**Hand-over after the visit to a supplier of teaching laboratories**

The customer equips technical colleges and wants an automation training bench: a small production line with a six-axis robot arm. Workpieces must go round without hands. They are fed, pressed, fitted with an insert, sorted three ways by material and colour, stored by the arm and returned to the start. About 100 a year, in the middle of the price range.

- **Workpieces (the colleges have them):** cups 32 mm across and 25 high, with a 20.4 bore 20 deep; inserts 20 across and 20 high.
- **Arm:** 3 kg at the flange, 580 mm reach to the wrist centre, at least 250°/s on every joint, tool face to ISO 9409-1-31.5-4-M5. Colleges teach its servicing, so covers must come off and the joints be seen.
- **Line:** press with at least 500 N; store at least 12 cups.
- **Teaching:** six pairs of students work at once. Each pair programs one function on its own PLC, with its own buttons and emergency stop, and must reach the wiring without crawling. Teachers take stations off or move them with hand tools.
- **Room:** 3.5 by 1.2 m of floor with everything shut; work surface 750 to 950 mm high. It is rolled in through 1.2 m doors and a goods lift 2.3 m deep. Under 500 kg in all.
- **Supply:** 380 V three-phase with neutral and earth, 2.5 kVA at most; air at 6 bar. Dry, clean classroom.
- **Safety:** any stop halts the whole line, and nothing may fall. The college puts up its own fence, but students set up inside it with the power on.

We are a machine and sheet-metal shop. At this number there is no money for moulds or dies.

---

## What the loop asks for

Six functions need six PLCs: feeder, press, assembly, sorter, transfer and arm. The hard cases are these:

- The arm stretched level with 3 kg.
- An emergency stop of the arm. I take 400 N m at its foot, to be tested.
- The press at full air: a 40 mm bore at 5 bar gives 628 N.
- The return of a cup to the top of its magazine, 447 mm above the deck.

## Benches, transfer and arm height

| Choice | Taken | Rejected, and why |
|---|---|---|
| Frame | two benches, 1,060 and 2,040 long, joined by link plates | one frame of 3,100 does not enter a 2.3 m lift |
| Structure | slotted aluminium profile, deck slots every 30 mm | a welded frame needs new holes for every new layout |
| Moving cups | a carriage with 1,075 mm travel, lift, swivel and hoist | the arm alone: the feeder's seat lies 1,860 mm from its waist. A belt loop still needs a hoist to the magazine, and a stop at each station |
| Arm's stand | 228 mm pedestal | on the bare deck it lifts a cup only 42 mm at the farthest chute; on the pedestal 270 mm |
| Waist cables | up the hollow axis | an outside loop swings through 330° over the cups' path |

The farthest chute mouth lies 554 mm from the waist. With the gripper plumb, the wrist is then 98 mm under the shoulder, so the arm needs √(554² + 98²) = 563 mm of its 580.

## Six joints with 3 kg

Links of 270 and √(302² + 70²) = 310 mm give the 580 mm reach. The flange is 72 mm further on. The links beyond the shoulder weigh about 12 kg, an estimate, centred 280 mm out.

| Axis | Needed, N m | Reducer rated, N m | Motor | Motor speed, rpm |
|---|---|---|---|---|
| Waist | acceleration only | 67 | 400 W | 4,170 |
| Shoulder | 3 × 9.81 × 0.652 + 12 × 9.81 × 0.28 = 52 | 67 | 400 W | 4,170 |
| Elbow | 11 for the load + 11 for the links = 22 | 31 | 200 W | 4,170 |
| Roll | 3 × 9.81 × 0.072 = 2.1 | 5.4 | 50 W | 2,670 |
| Bend | 2.1, and 0.2 for the wrist | 5 | 50 W | 5,330 |
| Flange | 1.5, with the load 50 mm off axis | 3.3 | 30 W | 3,500 |

Strain wave units with their own crossed roller bearings make each joint short. Waist, shoulder, roll and flange have the motor in line. Elbow and bend take a toothed belt, so their motors lie inside the links. Shoulder, elbow and bend also have a support bearing on the far cheek. One of its rings slides, so the reducer alone locates the joint along its axis. Each of the six motors has a brake.

The pedestal is a 130 × 5 square tube. At 400 N m it sees about 4 MPa. Its six M5 screws take 730 N at worst, tipping along the bench.

## Carriage, press and sorter

The carriage runs on two supported 20 mm rails. A 200 W servo drives a 15-tooth pulley, 75 mm a turn. That gives 0.64 N m / 0.0119 m, a little over 53 N, against about 8 kg to move. The hoist lifts with 100 N what weighs about 10 N.

At the idler end the carriage meets its rubber buffer 26 mm before the idler's bracket and 26.5 mm before the belt guard. The buffer is 18 mm long, so even squeezed flat it keeps the carriage off both, wherever the bracket stands in its slots. Rails 25 mm longer would leave only 1 and 1.5 mm, and the way to the sorting belt takes only 1,010 mm of the travel.

The press saddle carries the cup on an arm of 16 × 14 mm. With 628 N at 32 mm from its root, the stress is 628 × 32 / 523 = 38 MPa, low for 6061-T6, whose fatigue strength is about 95 MPa.

Sensors over the sorting belt read material and colour, and three pushers fill three level chutes. The chute walls are 12 mm high, so the arm can grip a cup's upper half. The rack holds 3 × 5 cups.

The sorting belt pulls with 1.5 N m / 0.0215 m = 70 N. It runs onto its rollers inside its own loop, which the side plates shut in 2 mm from the belt's edges, so no finger gets there.

## Pieces at 100 a year

| Pieces | Material | Process | What it asks of the shape |
|---|---|---|---|
| Legs, rails, deck, posts | 6063-T6 profile | sawn, drilled, anodised | threads in the profile's own core |
| Panels, drawers, power box | DC01, 1.2 and 1.5 mm | laser, bent where needed, powder | bend radius of one thickness |
| Station plates | 6061-T6 | laser, drilled | flat outlines |
| Blocks, fingers | 6061-T6 | sawn, milled | access from straight sides |
| Adapters, journals, rollers | 6061-T6 | turned | round outlines |
| Pedestal | S235 | welded, powder | a vent hole in the foot |
| Seven arm castings | A356 | sand cast, milled | 5 mm walls, 1.5° draft, 2 mm stock on faces |
| Arm covers, belt guards | PA12 | printed | no tool; 2.5 mm walls on the covers |
| Punch | C45 | turned, blackened | – |

Die-cast links and moulded covers need the tools that the brief rules out. Links milled from solid would turn most of the block into chips.

Bought: motors, reducers, bearings, belts, air units, PLCs, drives, robot controller, sensors, slides, drag chain and castors.

## Wires that move

The waist harness twists ±165° over 300 mm between two clamps, inside a sleeve that keeps it off the motor's turning shaft. At the shoulder it lies in an S under the side cover. Ten air tubes and nine switch leads reach the carriage in a drag chain of 48 mm radius, fixed half way along the travel.

Five drawers on ball slides carry the six PLCs, four kits in single drawers and two in the rear right one. Each kit has three lamps, buttons and a stop. Two D-sub cables lead from each to a terminal board on the deck, where students wire.

Ten stops lie in one two-channel chain to a safety relay. Two of them are the buttons on the robot controller and its pendant, which outside the chain would halt only the arm. The relay drops the inverter and the servo drive, vents the air and tells the robot controller to halt the arm.

With the air vented, the carriage's lift and the press's punch would sink 20 mm and the assembly gripper 70 mm, and the four grippers would let go. So each of these seven has a lock valve on its manifold, in the line that holds it up or shut; the hoist has one on its cylinder. The lift asks the most of its lock valve: at most 8 kg on a 40 mm bore, 78 N / 1,257 mm² = 0.6 bar of the 5 shut in. The punch's other line vents, so a stopped punch doesn't go on pressing. Every lock valve has a hand vent for the air it shuts in.

## Building and servicing it

1. Bolt up the frames; add castors, floors, panels and decks, and link the benches.
2. Build each station on its 10 mm baseplate and screw it to the deck slots.
3. Build the arm from the base outwards, lay its harness, close its covers and bolt it to its pedestal.
4. Fit the controller, power box, drawers and rack.
5. Wire, pipe, test the stops and set the arm on its drilled zero marks.

For service, the arm's covers come off with M3 and M4 screws. A station comes off with four M5 deck screws, after its tubes and leads are disconnected. The transfer has eight, three of them in the drag chain's trough, and its belt has to come off first.

## Against the brief

- **Floor 3.5 × 1.2 m:** met; 3,100 long, about 1,070 deep over the hoses.
- **Lift and doors:** met with the benches parted; the longer one is 2,040 long and about 1,010 wide. The leads and the air main between them have to be undone for the move.
- **Work surface:** met, 860 mm.
- **Under 500 kg:** to be weighed; I estimate 380. The eight castors are rated for 100 kg each.
- **3 kg and 580 mm:** met at the flange by the reducers' ratings with the arm held still; the torque to speed it up has still to be worked out against their peak ratings. The bend joint limits the load's centre to about 90 mm beyond the flange.
- **250°/s:** to be tested; the motors must be ordered for the speeds above.
- **Tool face:** met; four M5 on a 31.5 mm circle, a 20 mm recess and a 5 mm dowel hole.
- **Covers off, joints seen:** missed in part. The elbow, roll, bend and flange drives lie behind covers, but the waist's and the shoulder's reducers show only when the arm is taken apart. Would a loose reducer to take apart satisfy the colleges?
- **Press 500 N:** met, 628 N at 5 bar.
- **Store 12:** met, 15.
- **Fitting the insert:** to be tested; its 0.4 mm of play lets it stand only 0.2 mm off the cup's axis.
- **Three-way sorting and the closed loop:** provided for with the cups, to be tested; missed with the inserts, which nothing takes out of the cups or back to their magazine. Would the colleges do that by hand, or pay for a further station?
- **Six pairs, wiring within reach:** met, but tight at the rear right drawer, where two pairs share a width of 940 mm. The boards lie at most 395 mm in from a long edge, but the sorter's is at the rear and its drawer at the front.
- **Stations off with hand tools:** met; hex keys undo the four or eight M5 screws.
- **2.5 kVA:** rated loads add up to 1.0 + 0.2 + 0.03 + 0.29 = 1.5 kW; the apparent power is to be measured.
- **380 V with neutral, air at 6 bar:** met; the 230 V units get 380 / √3 = 219 V, within their usual 10%, and the air is set to 5 bar.
- **A stop halts all:** missed in part. All ten stops lie in the chain, to be tested. But a lift, punch or assembly gripper that is rising, and a gripper that is closing, end their stroke on the air shut in. The lift and the assembly gripper's drop need their other line locked too, as the hoist's is. The punch only draws back, and the grippers have to stay shut.
- **Nothing may fall:** missed in part, and the rest to be tested with the air vented. Brakes hold the arm, and lock valves hold the hoist, the lift, the punch, the assembly gripper's drop and the four grippers. All but the hoist's sit on the manifolds, so a tube that comes off still lets its cylinder go. Those seven have to move onto their cylinders. The holders in the two magazines have no lock valve, so the cups can drop 25 mm and the inserts up to 40 mm, inside their magazines. Each holder needs one in the line that presses it out.
- **Setting up with the power on:** missed in part; the press has a guard only at its back, and its punch pushes with 628 N. The press needs guards all round, with a driven gate at the front that lets the transfer's gripper in and stops the punch while open. Their shape, the gate's drive and its switches are still to be worked out. The lift's plate closes a gap of 26 mm to 6 mm with a bore like the punch's, and needs a skirt. The assembly gripper comes down with 2 × 201 mm² × 0.5 N/mm² = 201 N, and needs a guard. The transfer's slide has the same two bores and pushes as hard; it needs a pressure reducer, which at 3 bar leaves 2 × 201 mm² × 0.3 N/mm² = 121 N. With students inside the fence, the controller's mode key stands at manual: the arm is then held to 250 mm/s, and moves only while the pendant's enabling switch is held.
- **Middle price:** not costed; the bought units, and the castings with their patterns, have to be priced for 100 a year.

Open on the drives:

- The carriage's inertia is about 38 times the motor rotor's, an estimate, so the drive needs soft ramps, and its maker has to confirm the ratio.
- Only waist and roll have mechanical end stops; the other joints rely on the controller. The shoulder, elbow and bend need stops too.

The press's guards and gate, the lift's skirt, the assembly gripper's guard, the slide's pressure reducer, the arm's further end stops, the lock valves' new places, and the further lock valves for the lift, the assembly gripper's drop and the magazines' holders, are not in the model that follows. They and the answers on the inserts and the loose reducer hold up its release.

design.py (build123d, millimetres) builds the pieces and their assembly, and ends with product, the parts list, where each made piece names the folder of its shop programs. Part 1 of 9:

FILE: design.py
"""Circulating production-line trainer: two benches, five stations and a six-axis arm."""
import math
from bisect import bisect
from collections import defaultdict, namedtuple
from contextlib import contextmanager, nullcontext
from functools import cache, partial
from itertools import accumulate, cycle, product as combinations

from build123d import *


def pm(size, middle=0):
    """Both sides of a middle."""
    return middle - size, middle + size


def grid(xs, ys, zs):
    """Every point with one of these x, y and z."""
    return list(combinations(*(v if isinstance(v, (tuple, list)) else (v,) for v in (xs, ys, zs))))


# ---------------------------------------------------------------- Sizes: threads and screws
UP, DOWN, LEFT, RIGHT, FRONT, BACK = (0, 0, 1), (0, 0, -1), (-1, 0, 0), (1, 0, 0), (0, -1, 0), (0, 1, 0)
PITCH = {3: 0.5, 4: 0.7, 5: 0.8, 6: 1, 8: 1.25, 10: 1.5, 12: 1, 16: 1.5}  # M12 and M16 are the fine threads of sensors and cylinders
CLEAR = {3: 3.4, 4: 4.5, 5: 5.5, 6: 6.6, 8: 9, 10: 11}  # ISO 273 clearance holes
SINK = {3: 6.5, 4: 8.5, 5: 10.5, 6: 11.5, 8: 14}  # counterbores
CAP_HEAD = {3: (5.5, 2.5), 4: (7, 3), 5: (8.5, 4), 6: (10, 5), 8: (13, 6), 10: (16, 8)}  # ISO 4762: head, key
BUTTON_HEAD = {3: (5.7, 1.65, 2), 4: (7.6, 2.2, 2.5), 5: (9.5, 2.75, 3)}  # ISO 7380: head, height, key
SUNK_HEAD, SUNK_KEY = 2.24, {4: 2.5, 5: 3, 6: 4, 8: 5}  # ISO 10642: head to thread, key
NUTS = {4: (7, 3.2), 5: (8, 4.7)}  # ISO 4032: flats, height
RUN_OUT = 2  # pitches of tap drill beyond a blind thread
LEAD_IN = 0.5  # chamfer of seats, spigots and shaft ends
EDGE_BREAK = 0.3  # of cut edges, by brush or chamfer mill
DOWEL_SLOT = (2, 0.02)  # so much longer and wider than its dowel is the slot that takes the second of a pair

# ---------------------------------------------------------------- Sizes: benches
DECK_Z, DECK_DEPTH = 860, 1000
DECK_X = {"short": (-1550, -490), "long": (-490, 1550)}
FRAME_X = {"short": (-1410, -650), "long": (-350, 1410)}
FRAME_DEPTH = 800
LEG = 50  # square profile of legs and rails
BEARER = 30  # square profile of deck bearers and columns
SLOT, LIP, SLOT_ROOM, SLOT_DEPTH = 8, 2.2, 16.5, 9  # slot 8 of the 30 series, which takes its hammer nuts
CORE = 6.8  # the profiles' screw port, tapped M8
CORE_THREAD = 19
LEG_SINK, EDGE_SINK = 15, 17.5  # depth of the counterbores under the blue caps; in a deck edge the head bears on the wall that lies on the bearer
CASTOR_H, CASTOR_D, CASTOR_W, CASTOR_TRAIL, CASTOR_STEM = 100, 75, 25, 30, 25
CASTOR_IN = 120  # from the frame's end
CASTOR_TURN = {"short": (-95, 85), "long": (100, 200)}
FLOOR_Z = CASTOR_H + LEG
LEG_Y = FRAME_DEPTH / 2 - LEG / 2
MIDDLE_LEG_X, MIDDLE_RAIL_X = 370, 420
SIDE_RAIL_Z, SLIDE_Z = FLOOR_Z + LEG / 2 + 2, 662
PLANK_W, PLANK_H, PLANK_SLOTS, SLOT_PITCH = 240, 20, 8, 30
EDGE_W, EDGE_H, EDGE_SLOTS = 20, 50, (15, 36)
END_CAP, CAP_GRIP = 3, 0.09
BEARER_Z = DECK_Z - PLANK_H - BEARER / 2
BEARER_X = {"short": (-1532, -1345, -1030, -715, -508), "long": (-472, -285, MIDDLE_LEG_X, 815, 1345, 1532)}
PLANK_Y = [PLANK_W * (k - 1.5) for k in range(4)]
PLUG_WAY = 58  # bore of the bushes and grommets, which passes a 25-pin D-sub hood or the arm's power plug
DECK_HOLE, DECK_HOLE_X, DECK_HOLE_Y = PLUG_WAY + 4, {"short": (-975,), "long": (-30, 660, 1150)}, -50  # for the cables
CABLE_PLANKS = {"short": PLANK_Y[3:], "long": PLANK_Y[::3]}
PANEL_T = 1.2
SIDE_PANEL_Z, REAR_PANEL_Z = (160, 570), {"short": (140, 648), "long": (140, 555)}
PANEL_SCREW_Z = (230, 540)
FLOOR_X = {"left": (-1358, -702), "middle": (-298, 343), "right": (397, 1358)}
FLOOR_SCREW_IN = {"left": (20, 95), "middle": (60,), "right": (60,)}
CORNER_BRACKET, CORNER_SCREW = (35, 20), 22  # leg and width; from the corner to its screws
FLOOR_STUD = (-1280, 290)  # earths the floor under the controller
LINK_PLATE, LINK_SCREWS = (110, 18, 3), 40
BLUE_CAP = 20
# Wiring duct
DUCT_W, DUCT_H, DUCT_T, DUCT_PITCH, DUCT_SLOT = 40, 55, 1.5, 12.5, (6, 12, 42)  # slot: width, from and to its height
DUCT_Y = 465
DUCTS = {"front duct": (826, 85), "rear duct": (1050, 85), "long duct": (2030, 85), "end duct": (888, 25), "drawer duct": (560, 20)}  # length, plain ends
DUCT_SCREW_IN = 39

# ---------------------------------------------------------------- Sizes: drawers, counted from a drawer's middle, front and underside
DRAWER_Z, DRAWER_H, DRAWER_DEPTH, DRAWER_T = 595, 95, 400, 1.5
DRAWER_PROUD = 10  # a shut drawer's front before the legs
SLIDE_T, SLIDE_H, SLIDE_L = 12.5, 45, 390
SLIDE_FRAME_SCREWS, SLIDE_TRAY_SCREWS = (170, 350), (60, 300)  # from the slide's front end
BAYS = {"left": (-1360, -700), "middle": (-300, 345), "right": (395, 1360)}
Drawer = namedtuple("Drawer", "bay rear out handles kits")  # a kit: the x of a PLC, its button panel and its terminal board
DRAWERS = {"left": Drawer("left", False, 250, (0,), [(-135, 165, -70)]), "middle": Drawer("middle", False, 330, (0,), [(-60, 170, -55)]),
           "right": Drawer("right", False, 380, pm(212), [(-245, 25, -250)]),
           "rear middle": Drawer("middle", True, 0, (0,), [(-60, 170, -55)]),
           "rear right": Drawer("right", True, 0, pm(212), [(-345, -125, -330), (100, 330, 130)])}
HANDLE_PITCH, HANDLE_ROD, HANDLE_OUT, HANDLE_Z = 96, 9, 30, 64
KIT_Y, KIT_BOARD_Y, DRAWER_DUCT_Y, DRAWER_HOLE, DRAWER_HOLES = 90, 225, 355, PLUG_WAY + 6, grid(pm(100), 298, 0)
PLC, PLC_SCREWS, PLC_TERMINALS = (170, 90, 82), 70, [8 * k - 68 for k in range(18)]
BUTTON_PANEL, BOARD_BRIDGE, HAT_T, HAT_FOOT = (210, 70, 86), (200, 70, 70), 3, 20
LAMPS = 3  # the first of a panel's buttons
BUTTONS, BUTTON_PITCH, BUTTON_DEPTH = ("Yellow lamp", "Green lamp", "Red lamp", "Start button", "Stop button", "Selector", "Emergency stop"), 27, 26
INVERTER, INVERTER_AT, INVERTER_SCREWS = (72, 140, 195), (-230, 150), 55
DRAWER_GLAND, PANEL_GLAND, GLAND_HOLE = (-195, 300, 0), (-300, 520, 0), 20.4  # the inverter's lead: in its drawer's floor, and in the side panel
SCREEN, SCREEN_AT, SCREEN_TILT, SCREEN_STAND, SCREEN_SCREWS = (240, 175, 22), (320, 215), 14, (200, 130, 112), 70  # stand: width, depth, height in the middle
# Terminal boards
BOARD, CARRIER_H, CARRIER_SCREWS, EAR = (160, 70, 1.6), 10, 88, 5
D_PLUGS = {"Input plug": ((-38, 20), 53), "Output plug": ((42, 20), 39)}  # place on the board, width of the D-sub shell
D_PLUG_H = 52
TERMINALS, TERMINAL_ROWS, TERMINAL_PITCH, TERMINAL_H, SUPPLY_TERMINAL = {"Input plug": 12, "Output plug": 9}, (-9, -18.5, -28), 3.5, 7, (3, -28)  # rows: 24 V, signal, 0 V
# Power box, counted along the bench's side, up from the floor and out from the frame
POWER_BOX_HALF, POWER_BOX_Z, POWER_BOX_DEPTH, POWER_BOX_T = 250, (160, 675), 102, 1.5
POWER_BOX_SCREWS, DOOR_SCREWS_Z, DOOR_LAP = 200, (260, 575), 22
MAINS_AT = (-150, 55)
ENTRY_AT, ENTRY, ENTRY_WINDOW, ENTRY_SCREWS = (-160, 600), (147, 58, 17), (112, 36), (65, 16)  # the cable entry plate, which seals and grips each lead in a hole of its own
ENTRY_WAYS = {"controller": (9, [(42, -9)]), "inverter": (9, [(42, 9)]), "servo drive": (7, [(22, 9)]), "controls": (7, [(0, 9), (0, -9)]),
              "stops": (2.5, [(x, y) for x in (-45, -39, -33, -27) for y in (6, 12)][:7]), "earth": (2.5, [(x, -9) for x in (-45, -39, -33)])}
EARTH_STUDS, DOOR_STUD, DRAWER_STUD, LEG_STUD_Z, TAG_T = grid((-90, -160), 210, 0), (-200, 380), (-230, 255, 0), 600, 1
CLINCH_HOLE = 4.2
LEAD_CLIP, LEAD_CLIP_Y = (11, 1.5), -50  # from its screw to its loop, and its thickness
MAINS_PLUG_AT = (-100, 300, 32)
DIN_RAIL_L, DIN_RAIL_Z, DIN_SCREWS = 420, (500, 300), 200
RAIL_UNITS = {"Leakage breaker": ((72, 80, 68), [(-150, 0)]), "Branch breakers": ((126, 80, 68), [(-40, 0)]), "Contactor": ((45, 78, 82), [(75, 0)]),
              "Safety relay": ((22.5, 99, 88), [(130, 0)]), "Power supply": ((63, 125, 88), [(-80, 1), (40, 1)])}  # size, and (x, rail) of each
CONTROLLER, CONTROLLER_AT = (449, 442, 310), (-960, -330)
CONTROLLER_FEET = pm(150), (35, CONTROLLER[1] - 35)  # tapped M8; each pair stands over a floor rail
CONTROLLER_PANELS, CONTROLLER_PLUGS = [((-218, -74), (20, 298)), ((100, 218), (160, 298))], [(-125, 250), (-120, 135)]  # plugs: pendant, resolvers
CONTROLLER_INLET, INLET_PLUG, CONTROLLER_SWITCH = (-180, 40), 34, (-112, 62)
CONTROLLER_SOCKETS = [(-45, 215), (-45, 165), (-5, 190), (-5, 140), (-45, 90), (-5, 70)]
# On the decks
DECK_BOARDS = {"arm": (-1368, -375), "transfer": (210, -405), "press": (735, 105), "sorter": (-165, 285), "assembly": (120, 345), "feeder": (1290, 345)}
Manifold = namedtuple("Manifold", "valves pitch depth height")
MANIFOLDS = {"Large manifold": Manifold(5, 15, 80, 78), "Small manifold": Manifold(6, 15, 60, 28)}
DECK_MANIFOLDS = {"arm": (-1050, -345), "transfer": (55, -405)}
SPARE_VALVES = {"arm": (0, 1, 2, 4), "feeder": (0, 1, 2, 3), "press": (1, 3, 4), "sorter": (0, 1)}  # they work no cylinder, and their ports are plugged
PORT_PLUG = (6, 8, 7.5)  # diameter and height of the head, length of the stem
LOCKED_VALVES = {"arm": (3,), "press": (0, 2), "assembly": (4, 5), "transfer": (0, 4)}  # they hold something up or shut, also when the line is vented
LINE_LOCK = (14, 26, 14)  # width, depth, height
STOP_BOX, STOP_BOX_AT = (68, 68, 88), (-1218, -375)
BUTTON_BOX, BUTTON_BOX_AT, BUTTON_BOX_SPLIT, BUTTON_BOX_HOLE = (212, 100, 69), (-613, -450), 34, -92
BOX_BUTTONS = {"Black button": (-62, -20, 22), "Mushroom button": (68,)}
REGULATOR_AT, REGULATOR_Z, REGULATOR_SCREWS = (-520, -75), 160, 12
SERVO_DRIVE, SERVO_DRIVE_AT, SERVO_PLUGS = (170, 50, 146), (1400, -405), (-25, 5, 35, 65)
POST, POST_CORE = 20, 4.2
POSTS = {"Short post": 160, "Assembly post": 145, "Feeder post": 174, "Press post": 264}
BASEPLATE_T = 10
RACK_X, RACK_Y, RACK_TOP, RACK_POCKETS = (-1056, -846), (-255, 105), 12, (3, 5, 64)
BIN, BIN_AT = (260, 180, 118), (-697, 225)
CUP, CUP_H, CUP_ROOM, INSERT, INSERT_H = 32, 25, 33, 20, 20  # the workpieces, and the bores that take a cup

# ---------------------------------------------------------------- Sizes: bought air units
GRIPPER, GRIPPER_SCREWS, GRIPPER_STROKE = (50, 28, 64), 16, 5  # body: along the stroke, across, long
JAW, JAW_OUT = (10, 12, 18), 15  # thick, wide, long; its outer face from the middle when shut
JAW_SCREWS = (6, 13)
FINGERS = {"Clamp finger": 45, "Finger": 55, "Long finger": 84}
FINGER_T, FINGER_PAD = 6, 8  # thickness; from a finger's tip to the middle of its grip
ADAPTER_T, GRIPPER_OFFSET, SADDLE_SCREWS = 8, 18, 13
ROUND_STROKES, ROUND_NOSE, ROUND_ROD_OUT, ROUND_DEAD, ROD_THREAD = {"Long": 70, "Short": 10}, 16, 30, 38, 10  # bore 16
PUSHER = (12, 16)
COMPACT, COMPACT_H, COMPACT_SCREWS, COMPACT_STROKE, COMPACT_ROD_OUT, COMPACT_THREAD = 58, 60, 20, 20, 6, 12  # bore 40
TWIN, TWIN_STROKES, TWIN_DEAD, TWIN_OUT, TWIN_SCREWS, TWIN_HOLES = (54, 21), {"Long": 100, "Short": 70}, 55, 15, 20, (15, 55)  # bores 16
ROTARY, ROTARY_H, ROTARY_SCREWS, ROTARY_TABLE_SCREWS = (120, 60, 32), 40, 45, 11
HOIST, HOIST_STROKE, HOIST_CAP, HOIST_SLIDER, HOIST_FACE, HOIST_SCREWS = (24, 40), 280, 12, 53, 9, (15, 12)  # rodless, bore 16
HOIST_L = HOIST_STROKE + HOIST_SLIDER + 2 * HOIST_CAP
GRIPPER_PORTS, COMPACT_PORTS = grid(0, GRIPPER[1] / 2, (14, 38)), grid(-COMPACT / 2, 0, (-9, 9 - COMPACT_H))
ROTARY_PORTS, HOIST_PORTS = grid(-ROTARY[0] / 2, pm(16), ROTARY[2] / 2), grid((5, 19), -HOIST[1] / 2, HOIST_CAP / 2)
GRIPPER_SWITCH, COMPACT_SWITCHES = grid(12, GRIPPER[1] / 2, 26), grid(-COMPACT / 2, 16, (-9, 9 - COMPACT_H))  # where the leads leave the magnetic switches, which lie flush
ROTARY_SWITCHES, HOIST_SWITCHES = grid(-ROTARY[0] / 2, pm(16), ROTARY[2] - 6), grid(HOIST[0] / 2, -HOIST[1] / 2, (40, HOIST_L - 40))
STOP_SCREW_L, ABSORBER_L = 10, 32  # what stands out of a rotary actuator
LOCK_VALVE = (18, 15)  # depth, height
SENSOR, SENSOR_SCREWS, BARREL_SENSOR_L = (30, 12, 20), 10, 50
INDUCTIVE_SENSOR_L, SENSOR_TAIL = 64, 14  # the long barrel; a barrel's end that has no thread

# ---------------------------------------------------------------- Sizes: six-axis arm
ARM_AT = (-612, -270)
PEDESTAL_H, PEDESTAL_PLATE, PEDESTAL_TOP, PEDESTAL_FOOT, PEDESTAL_TUBE = 228, 12, 220, (230, 250), (130, 5)
PEDESTAL_SCREWS = (95, 105)
SHOULDER_Z, LOWER_ARM, ELBOW_OFFSET, FOREARM, FLANGE_X = 290, 270, 70, 302, 72
ARM_POSE = {"waist": -90, "shoulder": -9, "elbow": 27, "roll": 0, "bend": 72, "flange": 0}
ARM_RANGE = {"waist": (-165, 165), "shoulder": (-110, 110), "elbow": (-110, 70), "roll": (-160, 160), "bend": (-120, 120), "flange": (-400, 400)}
ARM_SPEED = {"waist": 250, "shoulder": 250, "elbow": 250, "roll": 320, "bend": 320, "flange": 420}
DRAFT, STOCK, CAST_WALL, COVER_WALL = 1.5, 2, 5, 2.5
# Servo motors, each with brake and resolver
Motor = namedtuple("Motor", "frame length corner pilot circle screw shaft reach bore watts grams")
MOTORS = {"Waist motor": Motor(70, 80, 88, 56, 78, 4, 35, 28, 29, 400, 1750),
          "Large motor": Motor(60, 104, 80, 50, 70, 4, 14, 28, 0, 400, 1600), "Medium motor": Motor(60, 88, 80, 50, 70, 4, 14, 28, 0, 200, 1250),
          "Roll motor": Motor(38, 70, 50, 28, 43, 3, 18, 20, 14, 50, 480), "Bend motor": Motor(38, 70, 50, 28, 43, 3, 6, 18, 0, 50, 480),
          "Flange motor": Motor(28, 60, 37, 20, 31, 3, 6, 16, 0, 30, 240)}
MOTOR_FLANGE = 5
# Strain wave units, each with its crossed roller bearing. z = 0 is the back of the flange, and the output looks up.
Reducer = namedtuple("Reducer", "size ratio rated peak flange thick circle screw count body front rear output out_circle out_screw out_count shaft back_circle grams")
REDUCERS = {"Waist reducer": Reducer(25, 100, 67, 157, 115, 9, 102, 5, 8, 90, 17, 27.5, 76, 57, 5, 8, 35, 78, 1600),  # hollow, for the harness
            "Large reducer": Reducer(25, 100, 67, 157, 115, 9, 102, 5, 8, 90, 17, 27.5, 76, 57, 5, 8, 14, 78, 1600),
            "Elbow reducer": Reducer(17, 100, 31, 70, 80, 7, 72, 3, 8, 62, 19, 7, 46, 34, 4, 6, 14, 0, 620),  # of the high-torque series, as CSG-17-100
            "Roll reducer": Reducer(14, 50, 5.4, 18, 70, 6, 62, 3, 6, 52, 14, 16, 42, 32, 3, 6, 18, 45, 460),
            "Bend reducer": Reducer(11, 100, 5, 11, 58, 5, 50, 3, 6, 40, 15, 3, 28, 18, 3, 6, 6, 0, 190),
            "Flange reducer": Reducer(11, 50, 3.3, 8.3, 60, 6, 53, 3, 6, 46, 22, 8, 40, 31.5, 5, 4, 6, 38, 270)}
R_WAIST, BIG, R_ELBOW, R_ROLL, R_BEND, R_FLANGE = REDUCERS.values()
OUTPUT_PROUD = 4
TOOL_RECESS, TOOL_DOWEL = 20, 5  # with the flange reducer's output: ISO 9409-1-31.5-4-M5
DIAMOND_PIN, DIAMOND_LAND = (7, 5), 1  # lengths of shank and head, and the width of the head's two lands
DIAMOND_SHANK, DIAMOND_PLAY = 5.02, 0.02  # the shank is 5 r6, tight in a hole of 5 H7; the head's play
ADAPTERS = {"Waist adapter": ("Waist reducer", "Waist motor", 12),
            "Large adapter": ("Large reducer", "Large motor", 12), "Roll adapter": ("Roll reducer", "Roll motor", 8), "Flange adapter": ("Flange reducer", "Flange motor", 6)}
ADAPTER_SPIGOT, O_RING = 4, 1.5
# A sleeve guards the cables in each hollow motor's shaft. It turns with the reducer's output, and runs in a bush in the motor's end cap
Sleeve = namedtuple("Sleeve", "outside bore length hub hub_length")
SLEEVES = {R_WAIST: Sleeve(27, 25, 144, 36, 23), R_ROLL: Sleeve(13, 11, 116, 22, 11)}
SLEEVE_COLLAR, SLEEVE_LIP = (2, 1.5), 2  # the hub's collar: over its diameter, and thick
HUB_PLAY = 0.04  # of the hub in the reducer's output, for the retaining compound
BUSH_L, BUSH_FLANGE, BUSH_PLAY, BUSH_BOSS = 5, 1, 0.15, 3
BEARING_GRIP, BEARING_PLAY, BEARING_FLOAT = 0.01, 0.02, 0.5  # a support bearing is tight on one ring and slides on the other
BEARINGS = {"Shoulder bearing": (100, 116, 8), "Elbow bearing": (60, 78, 10), "Bend bearing": (40, 52, 7), "Roller bearing": (10, 22, 6)}
Belt = namedtuple("Belt", "form pitch teeth width centres bore land")  # teeth of each pulley; land: from the pitch line to the pulley's rim
BELTS = {"Elbow": Belt("HTD 3M", 3, 30, 9, 147, 14, 0.38), "Bend": Belt("GT2", 2, 30, 6, 87, 6, 0.25), "Transfer": Belt("HTD 5M", 5, 15, 15, 1370, 14, 0.57)}
# Base
BASE_FOOT, BASE_FOOT_T, BASE_BOLTS, BASE_DOWELS = 180, 14, 75, 80
BASE_R, BASE_H, BASE_DECK = 89, 162, 11
BASE_BOX_W, BASE_BOX_H, BASE_BOX_Y = 116, 139, -170
BASE_WINDOW, BASE_WINDOW_Z = (84, 100), 70
HARNESS_CLAMP, CLAMP_FOOT, CLAMP_WALL = (22, 12), 8, 2  # bore and length
CLAMP_RISE = CLAMP_FOOT + HARNESS_CLAMP[0] / 2
BASE_FLOOR, BASE_CLAMP_Y = 7, -73
STOP_AT, STOP_BUFFER = (0, -103), (26, 18, 10)
CONNECTOR_PLATE = (110, 128, 3)
CONNECTOR_SCREWS = grid(pm(48.5), BASE_BOX_Y, pm(56, BASE_WINDOW_Z))
CONNECTORS = {"Power plug": ((-20, 52), 32, 46, 62), "Signal plug": ((22, 42), 20, 30, 50), "User plug": ((22, 78), 20, 30, 50)}  # place, thread, shell, length
AIR_PORTS = grid((-30, -10, 10, 30), BASE_BOX_Y - 3, 108)
ARM_BOARD, ARM_BOARD_SCREWS, ARM_BOARD_POST = (76, 70, 1.6), (33, 30), 35
ARM_BOARD_Z, RESOLVER_SOCKETS, BUS_SOCKET = 61, grid((-17, 0, 17), (-29, -21), 0), (-32, 10)
BATTERY, BATTERY_SOCKET = (52, 16, 30), (24, 19)
# Swing plate and turret
SWING_R, SWING_Z, SWING_WEB = 104, (164, 192), 8
LUG_HALF, STOP_SCREW = 10, (-STOP_AT[1], 0, SWING_Z[0])
TURRET_R, TURRET_HALF, TURRET_FOOT, TURRET_NECK = 66, 56, (86, 11), 56
TURRET_SCREWS = (78, 34)
SHOULDER_SEAT = 43
TURRET_WALL, TURRET_CLAMP, TURRET_CLAMP_LEAN = CAST_WALL + 1, (-28, -52), 40  # x and z of the harness clamp
# Lower arm
CHEEK_Y, CHEEK_RIM, CHEEK_FLOOR = 58, 84, 5
SHOULDER_R, WAIST_R, ELBOW_R = 70, 45, 49
ARM_COVER_H, ARM_COVER_ROUND, COVER_SKEW = (24, 19), 24, 45  # at the shoulder and the elbow
ARM_COVER_SCREWS = [(side * x, z) for side in (-1, 1) for x, z in ((42, -44), (50, 41), (39, 232))]
BRIDGE_X, BRIDGE_Z = 44, (73, 173)
BRIDGE_SCREWS = (22, 34)
ELBOW_MOTOR_Z = LOWER_ARM - BELTS["Elbow"].centres
ELBOW_SEAT, ELBOW_PLATE_Y, ELBOW_PLATE, ELBOW_PLATE_SCREWS, ELBOW_BELT_Y = 66, 68, (66, 124, 6), (22, 55), 89.5
CHEEK_CLAMP = (-12, 192)  # x and z of the harness clamp
BEARING_Y = 60  # where the shoulder's and the elbow's support bearings begin
# Elbow housing: rows of x, underside, top, half width, fullness
HOUSING_ROWS = [(-84, 40, 123, 47, 4), (-52, 26, 126, 50, 4.5), (-20, 16, 127, 52, 4.5), (20, 13, 127, 53, 4.5), (70, 15, 127, 52, 4), (95, 18, 126, 50, 3.4), (125, 24, 117, 46, 2.4), (154, 26, 114, 44, 2)]
HOUSING_NOSE, HOUSING_HUB_R, ROLL_SEAT = 150, 47, 138
SEAM_Z, SEAM_ANGLE = 69, 23  # the cover's joint, over the elbow axis
HOUSING_COVER_SCREWS, HOUSING_OUTLETS = grid((-35, 55), pm(41), 0), grid(-85, pm(12), 58)  # the gripper's air leaves at the back
# Forearm and wrist
FOREARM_ROWS = [(148, -44, 44, 44, 2), (165, -44, 44, 50, 2.6), (185, -43, 43, 58, 3.4), (210, -43, 43, 62, 4), (255, -42, 42, 62, 4), (301, -43, 43, 62, 4), (345, -43, 43, 62, 4)]
FOREARM_START, FOREARM_WEB, FOREARM_SIDE, FORK_GAP, FORK_ROOT = 152, 163, 40, 31, 244
FOREARM_COVER_SCREWS = [(x, side * z) for side in (-1, 1) for x, z in ((175, 24), (258, 31))]
ROLL_STOP, ROLL_STOP_SPACER = (FOREARM_START, 0, R_ROLL.circle / 2), (6, 3.2, 4)  # the stop screw in the forearm's back; outside, bore and length of the spacer
BEND_MOTOR_X = FOREARM - BELTS["Bend"].centres
BEND_PLATE, BEND_PLATE_SCREWS, BEND_BELT_Y, TENSION_X = (42, 64, 6), (13, 27), 53.3, 184
WRIST_HALF, WRIST_R, WRIST_BACK, WRIST_NOSE, WRIST_BORE = 29, 40, -34, 46, 39
WRIST_CAP_SCREWS, WRIST_CAP_RECESS = 25, (6.2, 10)  # recess: width, and how far it runs outward
JOURNAL_BORE, JOURNAL_SCREWS = 24, 32
TOOL_DISC, TOOL_DISC_T, TOOL_PLATE_T, TOOL_PLATE_SCREWS = 56, 10, 10, 46
# Synchronisation marks: two drilled dots line up across each joint at its zero, and give the resolver's turn counter its datum
SYNC_MARK = (2, 2)  # diameter, depth
SYNC_MARKS = {"base": [((85, 0, 155), RIGHT)], "swing plate": [((0, -103.5, 170), FRONT)], "turret": [((-65, -48, 0), LEFT)],
              "side cheek": [((-SHOULDER_R - 0.5, -66, 0), LEFT), ((-ELBOW_R - 0.5, -66, LOWER_ARM), LEFT)], "elbow housing": [((-46, -47, 0), LEFT), ((145, 0, 25), DOWN)],
              "forearm": [((157, 0, -44), DOWN), ((FOREARM, -35, 40.5), UP)], "wrist": [((0, -24, WRIST_R), UP), ((34, 0, 33.5), UP)],
              "tool disc": [((0, -TOOL_DISC / 2, -TOOL_DISC_T / 2), FRONT)]}

# ---------------------------------------------------------------- Sizes: stations, each counted from its own place on the deck
SEAT_Z = 196  # where the cups stand in every station
PICK_Y = 120  # the line along which the transfer gripper serves feeder, press and assembly
Baseplate = namedtuple("Baseplate", "at x y screws_x screws_y")
BASEPLATES = {"feeder": Baseplate((1266, PICK_Y), (-116, 130), (-65, 135), (-104, 110), (-45, 105)),
              "press": Baseplate((967, PICK_Y + ROUND_STROKES["Long"]), (-135, 135), (-125, 185), (-123, 123), (-115, 155)),
              "assembly": Baseplate((410, PICK_Y + TWIN_STROKES["Long"]), (-150, 170), (-165, 165), (-90, 110), (-145, 155)),
              "sorter": Baseplate((-120, 0), (-325, 65), (-385, 215), (-305, 50), (-375, 195)),
              "transfer": Baseplate((0, -255), (20, 1490), (-80, 80), (150, 450, 750, 1050, 1330), (0,))}
# Feeder
FEEDER_POSTS, FEEDER_TABLE_T = ((-85, 45), (-25, 85)), 12
HOLDER_SPARE = 3  # a holder's stroke would end so far inside a centred workpiece
FEEDER_SHOULDER = CUP / 2 + ROUND_ROD_OUT - ROD_THREAD + PUSHER[1] + ROUND_STROKES["Short"] - HOLDER_SPARE
FEEDER_SEAT = ROUND_STROKES["Short"] - HOLDER_SPARE - ROUND_STROKES["Long"]
CYLINDER_PLATE, CYLINDER_PLATE_SCREWS = (8, 70), (pm(22), (27, 62))  # thickness and height
FEEDER_BLOCK, FEEDER_BLOCK_SCREWS, FEEDER_TUBE, TUBE_SEAT = ((-32, FEEDER_SHOULDER - CYLINDER_PLATE[0]), 30, 92), grid(22, pm(23), 0), (40, 34, 173), 14
FEEDER_PUSHERS = {"ejector": ("Long", CUP_H / 2), "holder": ("Short", 2 * CUP_H - 8)}
NOSE_NUT, NUT_ROOM = (22, 6), (28, 58, 9.5)  # flats and height; width, height and depth of the nuts' pocket
FEEDER_SENSORS, FEEDER_SENSOR_Y, FEEDER_SEAT_SENSOR, FEEDER_MANIFOLD = (CUP_H / 2, 2.5 * CUP_H), CUP / 2 + 2, Pos(FEEDER_SEAT, 45), Pos(-20, 30)
# Press
PRESS_POSTS, PRESS_TOP_T, PRESS_BACK, PRESS_BACK_SCREWS = (pm(103), pm(85)), 20, (113, 167, 1.5), 70
PRESS_TOP_Z = BASEPLATE_T + POSTS["Press post"]
PRESS_RAIL, PRESS_RAIL_SCREWS, PRESS_BLOCK, PRESS_BLOCK_Y, PRESS_BLOCK_SCREWS = (-100, 58), (-92, -10, 50), (34, 60, 28), 18, 13
PRESS_TABLE_T, SADDLE_T, SADDLE_BACK, SADDLE_SHELF, SADDLE_FIXINGS, TABLE_ROD_Z = 8, 16, 56, 87, (-10, 45), 66
TABLE_SHOULDER, PRESS_MANIFOLD = SADDLE_BACK - ROD_THREAD + ROUND_ROD_OUT, Pos(-70, 20) * Rot(Z=90)
PUNCH, PUNCH_HEAD, PUNCH_SPARE = 20, (28, 8), 1  # the head bears on the cup's rim, so much before the stroke ends
# Assembly
ASSEMBLY_POSTS, ASSEMBLY_TABLE_T = ((-126, 146), (-135, 70)), 10
ASSEMBLY_TOP = BASEPLATE_T + POSTS["Assembly post"] + ASSEMBLY_TABLE_T
COLUMN_X, COLUMN_Y, BEAM_Z, BEAM_T, BEAM_FRONT = (-94, 145), 110, 410, 12, 55
POCKET_R, POCKET_PLATE, POCKET_DEPTH, INSERT_PLAY = 55, (150, 44, 16), 10, 0.4  # the plate's top lies level with the rim of the cup in the nest
POCKET_Z = ASSEMBLY_TOP + ROTARY_H + POCKET_PLATE[2] - POCKET_DEPTH  # its floor, 10 under that rim: the drop enters the insert half way into the cup
INSERT_BLOCK, INSERT_BLOCK_Z, INSERT_TUBE, STAND_T = (25, -20, 76), POCKET_Z + INSERT_H + 2, (38, 22, 276), 10
INSERT_SHOULDER, STOPPER_SINK, STOPPER_Z = FEEDER_SHOULDER - CUP / 2 + INSERT / 2, 4, 12
INSERT_STACK = STOPPER_Z + PUSHER[0] / 2  # where the lowest insert stands on the stopper
INSERT_PUSHERS = {"insert stopper": STOPPER_Z, "insert holder": INSERT_STACK + 1.5 * INSERT_H}
STAND_SCREWS = (-8, 40)
DROP_PLATE, DROP_TIPS = (8, 79), SEAT_Z + CUP_H + 1  # where the drop ends; a second stroke, with the fingers shut, pushes the insert home and its switch reports it
DROP_FRONT = DROP_TIPS + FINGERS["Finger"] + 1 + GRIPPER[2] + ADAPTER_T + TWIN_OUT + TWIN_STROKES["Short"]
INSERT_GRIP = 3  # how far each finger stands open on an insert; shut, their tips cover its rim
EYE_X, EYE_Z, EYE_SCREWS, EYE_PROUD = (-112, 118), 61, 9, 12  # the sensors that look at the pockets
EYE_WINDOW = 18
ASSEMBLY_MANIFOLD = (0, -90)
LIGHT_X, LIGHT_Z, LIGHT_SCREWS = -162, 300, (18, 42)
LIGHT, LIGHT_POLE, LIGHT_BASE, LIGHT_LENSES = 60, 70, 28, (112, 57)
# Sorter
ROLLER, ROLLER_Y, ROLLER_Z, ROLLER_W, FLAT_BELT = 43, (-330, 170), 172, 52, (50, 1.5)
SIDE_GAP, SIDE_T, SIDE_Y, SIDE_Z = 27, 8, (-352, 205), (135, 207)
BED_Y, BED_Z, BED_SCREW_Z, BED_END_SCREW = (-305, 145), (173, 193), 179, -280
CHUTE_Y, CHUTE, CHUTE_T, CHUTE_TOP, CHUTE_TAB = (-100, -20, 60), (268, 40), 2, 215, 22  # every place in the chutes lies within the arm's reach
CHUTE_WALL = 12  # the upper half of a cup stands free for the arm's fingers
PUSHER_BAR, PUSHER_BAR_SCREWS, PUSHER_Z = (40, 170, 222), (-60, 20), 208
ARCH_Y, ARCH_TOP, ARCH_SENSOR_Z = (-180, -145), 270, 236
INDUCTIVE_GAP = 2  # from a cup's rim to the sensor that tells metal from plastic
INDUCTIVE_Z = ROLLER_Z + ROLLER / 2 + FLAT_BELT[1] + CUP_H + INDUCTIVE_GAP
CONVEYOR_LEG_Y, CONVEYOR_LEG_T, CONVEYOR_LEG_SCREW = (-250, 60), 12, (19, 141)
GEARMOTOR, GEARHEAD_L, GEARMOTOR_L, GEARMOTOR_SCREWS, GEARMOTOR_X = 80, 42, 116, 33, -117
MOTOR_STAND, GUSSET, GUSSET_Y = (12, 90, 225), (48, 50, 10), -362
SENSOR_BAR, SENSOR_BAR_Y = (16, 6), ROLLER_Y[0] + 28  # width and thickness; where it is screwed to the motor stand
COUPLING_X, COUPLING_SCREWS, ENCODER_SCREWS, SORTER_MANIFOLD = (-86, -52), (5.5, 28.5), 22, Pos(-170, -180)
# Transfer
CARRIAGE_X, TRAVEL = 1266, 1075
RAIL_X, RAIL_Y, RAIL_SCREWS, RAIL_BLOCK, RAIL_BLOCK_X, RAIL_BLOCK_SCREWS = (111, 1346), 49, (120, 502, 884, 1266), (50, 48, 50), 50, 17.5
CARRIAGE, CARRIAGE_Z = (88, 78, 12), BASEPLATE_T + RAIL_BLOCK[2]
RAIL_Z = 27
TRANSFER_MOTOR_X, UPRIGHT_Y, UPRIGHT_TOP, IDLER_SCREWS = 1420, (13, 21), BASEPLATE_T + 69, (26, 42)
GUARD, GUARD_ROOM, GUARD_SCREWS = (21.5, 32, 28), (37, 25.5), (14, 27)
PULLEY_HUB, HUB_SCREW = (30, 18), 12.8  # the drive pulley's hub: diameter, and its end and its two set screws from the belt's middle
CLAMP_X, CLAMP, CLAMP_SCREWS, LIMIT_SENSORS = 78, (16, 48, 8), 14, [Pos(x, -18) for x in (259, 1290, 1354)]  # limit, home, limit
# The drag chain lies before the rail, with its fixed end half way along the travel
CHAIN, CHAIN_ROOM, CHAIN_PITCH, CHAIN_LINKS, CHAIN_Y = (36, 23), (25, 17), 30.5, (19, 5, 1), -101  # outside and inside, wide and high; links: lower run, bend, upper run
CHAIN_R = CHAIN_LINKS[1] * CHAIN_PITCH / math.pi
CHAIN_END, CHAIN_TONGUE, CHAIN_SCREWS = 12, (32, 3), grid((-21, -36), 11, 0)  # length of an end's sleeve; length and thickness of its tongue
CHAIN_MOVING_X = 100  # from the carriage's middle
CHAIN_BEND_X = CARRIAGE_X + CHAIN_MOVING_X + CHAIN_LINKS[2] * CHAIN_PITCH
CHAIN_FIXED_X = CHAIN_BEND_X - CHAIN_LINKS[0] * CHAIN_PITCH
TROUGH_X, TROUGH_H, TROUGH_T, TROUGH_SCREW_X = (CHAIN_FIXED_X - 50, 1460), 20, 1.5, 1448
CHAIN_BRACKET_X, CHAIN_BRACKET_SCREWS = (42, 92), (50, 82)
GUIDE, GUIDE_X, GUIDE_ROD, GUIDE_ROD_Y, GUIDE_SCREWS, GUIDE_BUSH = (30, 110), 52, (12, 60), 40, 14, (16, 30)
LIFT_PLATE = (75, 65, 15)
TOWER_HALF, TOWER_Y, TOWER_H, TOWER_T, TOWER_FOOT_T, TOWER_SCREWS = 72.5, (-95, 85), 367, 1.5, 8, (-75, 0)
TOWER_SHORT_SIDE = 20  # where the right side ends, so that the brake can close the hood
TOWER_TIES = [(side * x, z) for side in (-1, 1) for x, z in ((63, 175), (63, 300), (57, 345))]  # holes for the ties of the tubes
TOWER_WINDOWS = [((-2, 330), (86, 19)), ((-2, 40), (60, 42))]  # middle, size
HOIST_AT, HOIST_BRACKET, SLIDE_DROP = (45, -9), (55, 45, 60, 6), 7.5  # the slide lies so far under the hoist slider's middle

# ---------------------------------------------------------------- Sizes: cables and tubes
BLACK, WHITE, RED, BLUE, PURPLE, EARTH = "black rubber", "#cfd0ca plastic", "#c2483c plastic", "#2f62c0 plastic", "#77569a plastic", "#86a332 plastic"
TUBE, AIR_MAIN, LEAD, MULTICORE, MAINS_LEAD = 4, 6, 2.5, 7, 9
# The arm's harness, of 600 V ETFE wire. A motor's power cable holds three phases, earth and the brake's pair: the first four are 0.5 mm2 on
# axes 1 to 3 (2.8 A, 8.5 A peak), and all others 0.2 mm2 (0.6 A, 1.8 A peak). Each resolver has a screened cable of its own, with three pairs of 0.08 mm2.
MOTOR_CABLES, RESOLVER_CABLE = {"waist": 5.5, "shoulder": 5.5, "elbow": 5.5, "roll": 4, "bend": 4, "flange": 4}, 3.5
BAND = {"shoulder": ((6.8, -3.8), (7.8, 0.8)), "elbow": ((-6.8, -3.8), (-7.8, 0.8)), "roll": ((0, 1), (-3.5, 4.8)), "bend": ((-2, -3), (0, 4.8)), "flange": ((2, -3), (3.5, 4.8)),
        "air": ((-4, 1), (4, 1)), "switch": (0, -5.6)}  # where the power and the resolver cable of each axis, the two tubes and the gripper's lead lie in a band of 19 x 13
BAND_BEND, CABLE_BEND = 24, 18  # least radius of the band's middle, and of a motor's cable alone: three diameters of the thickest
STOP_RUN_Y, STOP_RUN_Z, STOP_TERMINALS = 445, DECK_Z - EDGE_H - 5, 2.5  # the stop chain runs under the decks' edges
COIL_R, COIL_PITCH = 13, 12  # the spiral tubes of the arm's gripper


# ---------------------------------------------------------------- Features
LOW = (Align.CENTER, Align.CENTER, Align.MIN)
HIGH = (Align.CENTER, Align.CENTER, Align.MAX)


def facing(point, way):
    """A place at the point whose z looks that way."""
    return Plane(point, x_dir=BACK if abs(Vector(way).X) > 1e-9 else RIGHT, z_dir=way).location


def circle(centre, way, diameter, count, start=0):
    """The points of a bolt circle."""
    return [tuple((facing(centre, way) * Rot(Z=start + 360 * k / count) * Pos(diameter / 2)).position) for k in range(count)]


def lifted(points, way, by):
    """The points moved that way."""
    return [tuple(Vector(p) + Vector(way) * by) for p in points]


def block(x, y, z, mode=Mode.ADD):
    """A box between two x, two y and two z."""
    with Locations([tuple(sum(span) / 2 for span in (x, y, z))]):
        Box(*(abs(b - a) for a, b in (x, y, z)), mode=mode)


def bosses(points, way, diameter, height, mode=Mode.ADD):
    """Round bosses that rise that way from the points."""
    with Locations([facing(p, way) for p in points]):
        Cylinder(diameter / 2, height, align=LOW, mode=mode)


def hollows(points, way, diameter, depth):
    """Round hollows that are cast, moulded or bought with the piece."""
    with Locations([facing(p, way) for p in points]):
        Cylinder(diameter / 2, depth, align=HIGH, mode=Mode.SUBTRACT)


def holes(points, way, diameter, depth):
    """Holes from the points, in a face that looks that way."""
    with Locations([facing(p, way) for p in points]):
        Cylinder(diameter / 2, depth, align=HIGH, mode=Mode.SUBTRACT)


def tapped(points, way, size, depth):
    """Blind threads, with the tap drill's run-out."""
    holes(points, way, size, depth)
    holes(points, way, size - PITCH[size], depth + RUN_OUT * PITCH[size])


def counterbored(points, way, size, depth, sunk):
    """Clearance holes with a counterbore for the head."""
    holes(points, way, CLEAR[size], depth)
    holes(points, way, SINK[size], sunk)


def countersunk(points, way, size, depth):
    """Clearance holes for ISO 10642 heads."""
    with Locations([facing(p, way) for p in points]):
        Cylinder(CLEAR[size] / 2, depth, align=HIGH, mode=Mode.SUBTRACT)
        Cone(size / 2, SUNK_HEAD * size / 2, (SUNK_HEAD - 1) * size / 2, align=HIGH, mode=Mode.SUBTRACT)


def reamed(points, way, diameter, depth):
    """Holes of H7."""
    with Locations([facing(p, way) for p in points]):
        Cylinder(diameter / 2, depth, align=HIGH, mode=Mode.SUBTRACT)


def dowel_seats(half, z, diameter, depth):
    """In a sole: a reamed hole locates it, and a slot along the line of the two dowels only keeps it from turning."""
    reamed([(-half, 0, z)], DOWN, diameter, depth)
    slotted([(half, 0, z)], DOWN, [diameter + more for more in DOWEL_SLOT], depth)


def sync_marks(link):
    """The dots by which the joints of this link are set to zero."""
    for point, way in SYNC_MARKS[link]:
        holes([point], way, *SYNC_MARK)


def seat(point, way, diameter, depth, fit=True):
    """A milled bore; one that fits is H7 and has a lead-in."""
    with Locations(facing(point, way)):
        Cylinder(diameter / 2, depth, align=HIGH, mode=Mode.SUBTRACT)
        if fit:
            Cone(diameter / 2, diameter / 2 + LEAD_IN, LEAD_IN, align=HIGH, mode=Mode.SUBTRACT)


def spigot(point, way, diameter, depth, clear):
    """Leaves a spigot with a lead-in standing, and clears the metal round it out to a diameter."""
    ring = [(diameter / 2 - LEAD_IN, 0), (diameter / 2, -LEAD_IN), (diameter / 2, -depth), (clear / 2, -depth), (clear / 2, 0)]
    revolve(facing(point, way) * outline(ring, plane=Plane.XZ), Axis(point, way), mode=Mode.SUBTRACT)


def faced(point, way, stock):
    """Mills off all that stands beyond the plane through the point."""
    with Locations(facing(point, way)):
        Box(1000, 1000, stock + 20, align=LOW, mode=Mode.SUBTRACT)


def pocket(point, way, size, radius, depth):
    """A rectangular pocket with round corners."""
    with BuildSketch(facing(point, way)) as shape:
        SlotOverall(max(size), min(size), 90 * (size[1] > size[0])) if 2 * radius >= min(size) else RectangleRounded(*size, radius)
    extrude(shape.sketch, -depth, mode=Mode.SUBTRACT)


def slotted(points, way, size, depth):
    """Slots with round ends."""
    with BuildSketch(*(facing(p, way) for p in points)) as shape:
        SlotOverall(max(size), min(size), 90 * (size[1] > size[0]))
    extrude(shape.sketch, -depth, mode=Mode.SUBTRACT)


def outline(points, radii=0, plane=Plane.XY):
    """A face through the corners, rounded by one radius or by a radius for each."""
    with BuildSketch(plane) as sketch:
        with BuildLine():
            Polyline(*points, close=True)
        make_face()
        for corner, radius in zip(points, radii if isinstance(radii, (tuple, list)) else [radii] * len(points)):
            if radius:
                fillet(sketch.vertices().sort_by_distance((*corner, 0))[0], radius)
    return sketch.sketch


def oblong(x, y, radius=0, plane=Plane.XY):
    """A rectangle between two x and two y of the plane."""
    return outline([(x[0], y[0]), (x[1], y[0]), (x[1], y[1]), (x[0], y[1])], radius, plane)


def slab(x, y, z, radius=3, mode=Mode.ADD):
    """A plate between two x, two y and two z, with round corners."""
    extrude(oblong(x, y, radius, Plane.XY.offset(z[0])), z[1] - z[0], mode=mode)


def turned(points, mode=Mode.ADD):
    """Revolves (diameter, z) points about z."""
    revolve(outline([(d / 2, z) for d, z in points], plane=Plane.XZ), Axis.Z, mode=mode)


def side_plane(y):
    """The plane at y on which a sketch's x and y are x and z."""
    return Plane.XZ.offset(-y)


def folded(points, thickness, plane):
    """The section of a bent sheet: its outside runs through the points, turning left; the inside radius is one thickness."""
    ways = [(Vector(b) - Vector(a)).normalized() for a, b in zip(points, points[1:])]
    lefts = [Vector(-w.Y, w.X) for w in ways]
    mitres = [lefts[0], *((a + b) / (1 + a.dot(b)) for a, b in zip(lefts, lefts[1:])), lefts[-1]]
    inner = [tuple(Vector(p) + m * thickness)[:2] for p, m in zip(points, mitres)]
    turns = [0, *(1 if a.cross(b).Z > 0 else -1 for a, b in zip(ways, ways[1:])), 0]
    radii = [thickness * {0: 0, 1: 2, -1: 1}[t] for t in turns] + [thickness * {0: 0, 1: 1, -1: 2}[t] for t in turns[::-1]]
    return outline([*points, *inner[::-1]], radii, plane)


def tray(x, y, height, thickness):
    """A sheet folded up on four sides; the walls along x reach over the corners."""
    zone = 2 * thickness
    extrude(folded([(x[0], height), (x[0], 0), (x[1], 0), (x[1], height)], thickness, Plane.XZ.offset(-y[0] - zone)), y[1] - y[0] - 2 * zone, dir=BACK)
    extrude(folded([(y[0], height), (y[0], 0), (y[1], 0), (y[1], height)], thickness, Plane.YZ.offset(x[0] + zone)), x[1] - x[0] - 2 * zone, dir=RIGHT)
    for wall in ((y[0], y[0] + thickness), (y[1] - thickness, y[1])):
        block(x, wall, (2 * zone, height))


def threads(points, way, size, depth, male=False, pitch=None):
    """The threads of a bought part, from the points into a face that looks that way."""
    return [{"male": male, "d": size, "pitch": pitch or PITCH[size], "from": list(p), "to": list(Vector(p) - Vector(way) * depth)} for p in points]


# ---------------------------------------------------------------- Standard screws
def make_screw(size, length):
    """ISO 4762 socket cap screw."""
    head, key = CAP_HEAD[size]
    with BuildPart() as screw:
        turned([(0, -length), (size - PITCH[size], -length), (size, PITCH[size] / 2 - length), (size, 0), (head, 0), (head, 0.9 * size), (head - 0.2 * size, size), (0, size)])
        with BuildSketch(Plane.XY.offset(size)):
            RegularPolygon(key / 2, 6, major_radius=False)
        extrude(amount=-0.55 * size, mode=Mode.SUBTRACT)
    return screw.part


def make_button_screw(size, length):
    """ISO 7380 button head screw."""
    head, height, key = BUTTON_HEAD[size]
    with BuildPart() as screw:
        turned([(0, -length), (size - PITCH[size], -length), (size, PITCH[size] / 2 - length), (size, 0), (head, 0), (head, 0.15 * height), (0.8 * head, 0.65 * height), (0.45 * head, height), (0, height)])
        with BuildSketch(Plane.XY.offset(height)):
            RegularPolygon(key / 2, 6, major_radius=False)
        extrude(amount=-0.6 * height, mode=Mode.SUBTRACT)
    return screw.part

def make_sunk_screw(size, length):
    """ISO 10642 countersunk screw."""
    with BuildPart() as screw:
        turned([(0, -length), (size - PITCH[size], -length), (size, PITCH[size] / 2 - length), (size, (1 - SUNK_HEAD) * size / 2), (SUNK_HEAD * size, 0), (0, 0)])
        with BuildSketch():
            RegularPolygon(SUNK_KEY[size] / 2, 6, major_radius=False)
        extrude(amount=-0.4 * size, mode=Mode.SUBTRACT)
    return screw.part


def make_nut(size):
    """ISO 4032 nut."""
    with BuildPart() as nut:
        with BuildSketch():
            RegularPolygon(NUTS[size][0] / 2, 6, major_radius=False)
            Circle(size / 2, mode=Mode.SUBTRACT)
        extrude(amount=NUTS[size][1])
    return nut.part


def make_set_screw(size, length):
    """ISO 4026 set screw."""
    with BuildPart() as screw:
        turned([(0, -length), (0.65 * size, -length), (size, 0.18 * size - length), (size, 0), (0, 0)])
        with BuildSketch():
            RegularPolygon(size / 4, 6, major_radius=False)
        extrude(amount=-0.4 * length, mode=Mode.SUBTRACT)
    return screw.part


def make_dowel(size, length):
    """ISO 2338 dowel pin."""
    with BuildPart() as pin:
        Cylinder(size / 2, length, align=LOW)
        chamfer(pin.edges().filter_by(GeomType.CIRCLE), 0.1 * size)
    return pin.part


# ---------------------------------------------------------------- Frames and decks
def slot_room(depth=SLOT_DEPTH):
    """A T-slot that opens at y = 0 and runs down; a deep one narrows towards the core."""
    side = [(SLOT / 2, 1), (SLOT / 2, -LIP), (SLOT_ROOM / 2, -LIP), *([(SLOT_ROOM / 2, -SLOT_DEPTH), (3.5, -depth)] if depth > SLOT_DEPTH else [(SLOT_ROOM / 2, 4 - depth), (SLOT / 2, -depth)])]
    return outline(side + [(-x, y) for x, y in side[::-1]])


@cache
def square_profile(size):
    """The section with four slots and a screw port; the large one has hollow corners."""
    with BuildSketch() as section:
        RectangleRounded(size, size, 2.5)
        for turn in range(0, 360, 90):
            add(Rot(Z=turn) * Pos(0, size / 2) * slot_room(14 if size == LEG else SLOT_DEPTH), mode=Mode.SUBTRACT)
        Circle(CORE / 2, mode=Mode.SUBTRACT)
        if size == LEG:
            with GridLocations(33, 33, 2, 2):
                RectangleRounded(12, 12, 1.5, mode=Mode.SUBTRACT)
    return section.sketch


def make_leg():
    with BuildPart() as leg:
        extrude(square_profile(LEG), DECK_Z - PLANK_H - FLOOR_Z)
        holes([(0, 0, 0)], DOWN, 8, CORE_THREAD)
        counterbored(grid(0, -LEG / 2, (SIDE_RAIL_Z - FLOOR_Z, SLIDE_Z - FLOOR_Z)), FRONT, 8, LEG, LEG_SINK)
        holes([(LEG / 2, 0, BEARER_Z - FLOOR_Z)], RIGHT, 6, LEG - SLOT_DEPTH)  # tapped across the core, for the deck
    return leg.part


def make_middle_leg():
    length = BEARER_Z - BEARER / 2 - FLOOR_Z
    with BuildPart() as leg:
        extrude(square_profile(LEG), length)
        holes([(0, 0, 0)], DOWN, 8, CORE_THREAD)
        counterbored([(0, -LEG / 2, SLIDE_Z - FLOOR_Z)], FRONT, 8, LEG, LEG_SINK)
    return leg.part


def make_cross_rail():
    half = FRAME_DEPTH / 2 - LEG
    with BuildPart() as rail:
        extrude(Plane.XZ * square_profile(LEG), half, both=True)
        holes([(0, -half, 0)], FRONT, 8, CORE_THREAD)
        holes([(0, half, 0)], BACK, 8, CORE_THREAD)
    return rail.part


def make_floor_rail():
    """Carries the controller, which is screwed to it from below."""
    with BuildPart() as rail:
        extrude(Plane.XZ * square_profile(LEG), FRAME_DEPTH / 2 - LEG, both=True)
        counterbored(grid(0, [CONTROLLER_AT[1] + y for y in CONTROLLER_FEET[1]], -LEG / 2), DOWN, 8, LEG, LEG_SINK)
    return rail.part


def make_corner_bracket():
    """Its backs lie on x = 0 and y = 0."""
    leg, width = CORNER_BRACKET
    with BuildPart() as bracket:
        extrude(outline([(0, 0), (leg, 0), (leg, EAR), (EAR, EAR), (EAR, leg), (0, leg)], (0, 0, 2, 3, 2, 0)), width / 2, both=True)
        hollows([(CORNER_SCREW, 0, 0)], FRONT, CLEAR[5], EAR)
        hollows([(0, CORNER_SCREW, 0)], LEFT, CLEAR[5], EAR)
    return bracket.part


def controller_feet(z):
    return lifted(grid(*CONTROLLER_FEET, z), (*CONTROLLER_AT, 0), 1)


def leg_places(bench):
    x0, x1 = FRAME_X[bench]
    return x0 + LEG / 2, x1 - LEG / 2


def castor_places(bench):
    x0, x1 = FRAME_X[bench]
    return x0 + CASTOR_IN, x1 - CASTOR_IN


def bottom_rail(bench):
    x0, x1 = FRAME_X[bench]
    middle = (MIDDLE_LEG_X,) if bench == "long" else ()
    with BuildPart() as rail:
        extrude(Plane.YZ.offset(x0) * square_profile(LEG), x1 - x0)
        counterbored(grid(leg_places(bench) + middle, 0, -LEG / 2), DOWN, 8, LEG, LEG_SINK)
        holes(grid(castor_places(bench), 0, -LEG / 2), DOWN, CLEAR[10], SLOT_DEPTH)
        holes(grid(castor_places(bench), 0, -LEG / 2), DOWN, 10, LEG - SLOT_DEPTH)
        if middle:
            counterbored([(MIDDLE_RAIL_X, -LEG / 2, 0)], FRONT, 8, LEG, LEG_SINK)
            holes([(MIDDLE_RAIL_X, LEG / 2, 0)], BACK, SINK[8], LEG_SINK)
    return rail.part


def make_short_bottom_rail():
    return bottom_rail("short")


def make_long_bottom_rail():
    return bottom_rail("long")


def bearer(*cross_holes):
    """Each set of cross holes is (way, places along it, screw); they are counterbored through the slot, so that the heads bear on the core."""
    half = DECK_DEPTH / 2 - EDGE_W
    with BuildPart() as rail:
        extrude(Plane.XZ * square_profile(BEARER), half, both=True)
        holes([(0, -half, 0)], FRONT, 8, CORE_THREAD)
        holes([(0, half, 0)], BACK, 8, CORE_THREAD)
        for way, ys, size in cross_holes:
            counterbored(lifted(grid(0, ys, 0), way, BEARER / 2), way, size, BEARER, SLOT_DEPTH)
    return rail.part


def make_end_bearer():
    return bearer((DOWN, PLANK_Y, 5))


def make_leg_bearer():
    return bearer((DOWN, PLANK_Y, 5), (RIGHT, pm(LEG_Y), 6))


def make_bearer():
    return bearer()


def deck_span(bench):
    return DECK_X[bench][0] + END_CAP, DECK_X[bench][1] - END_CAP
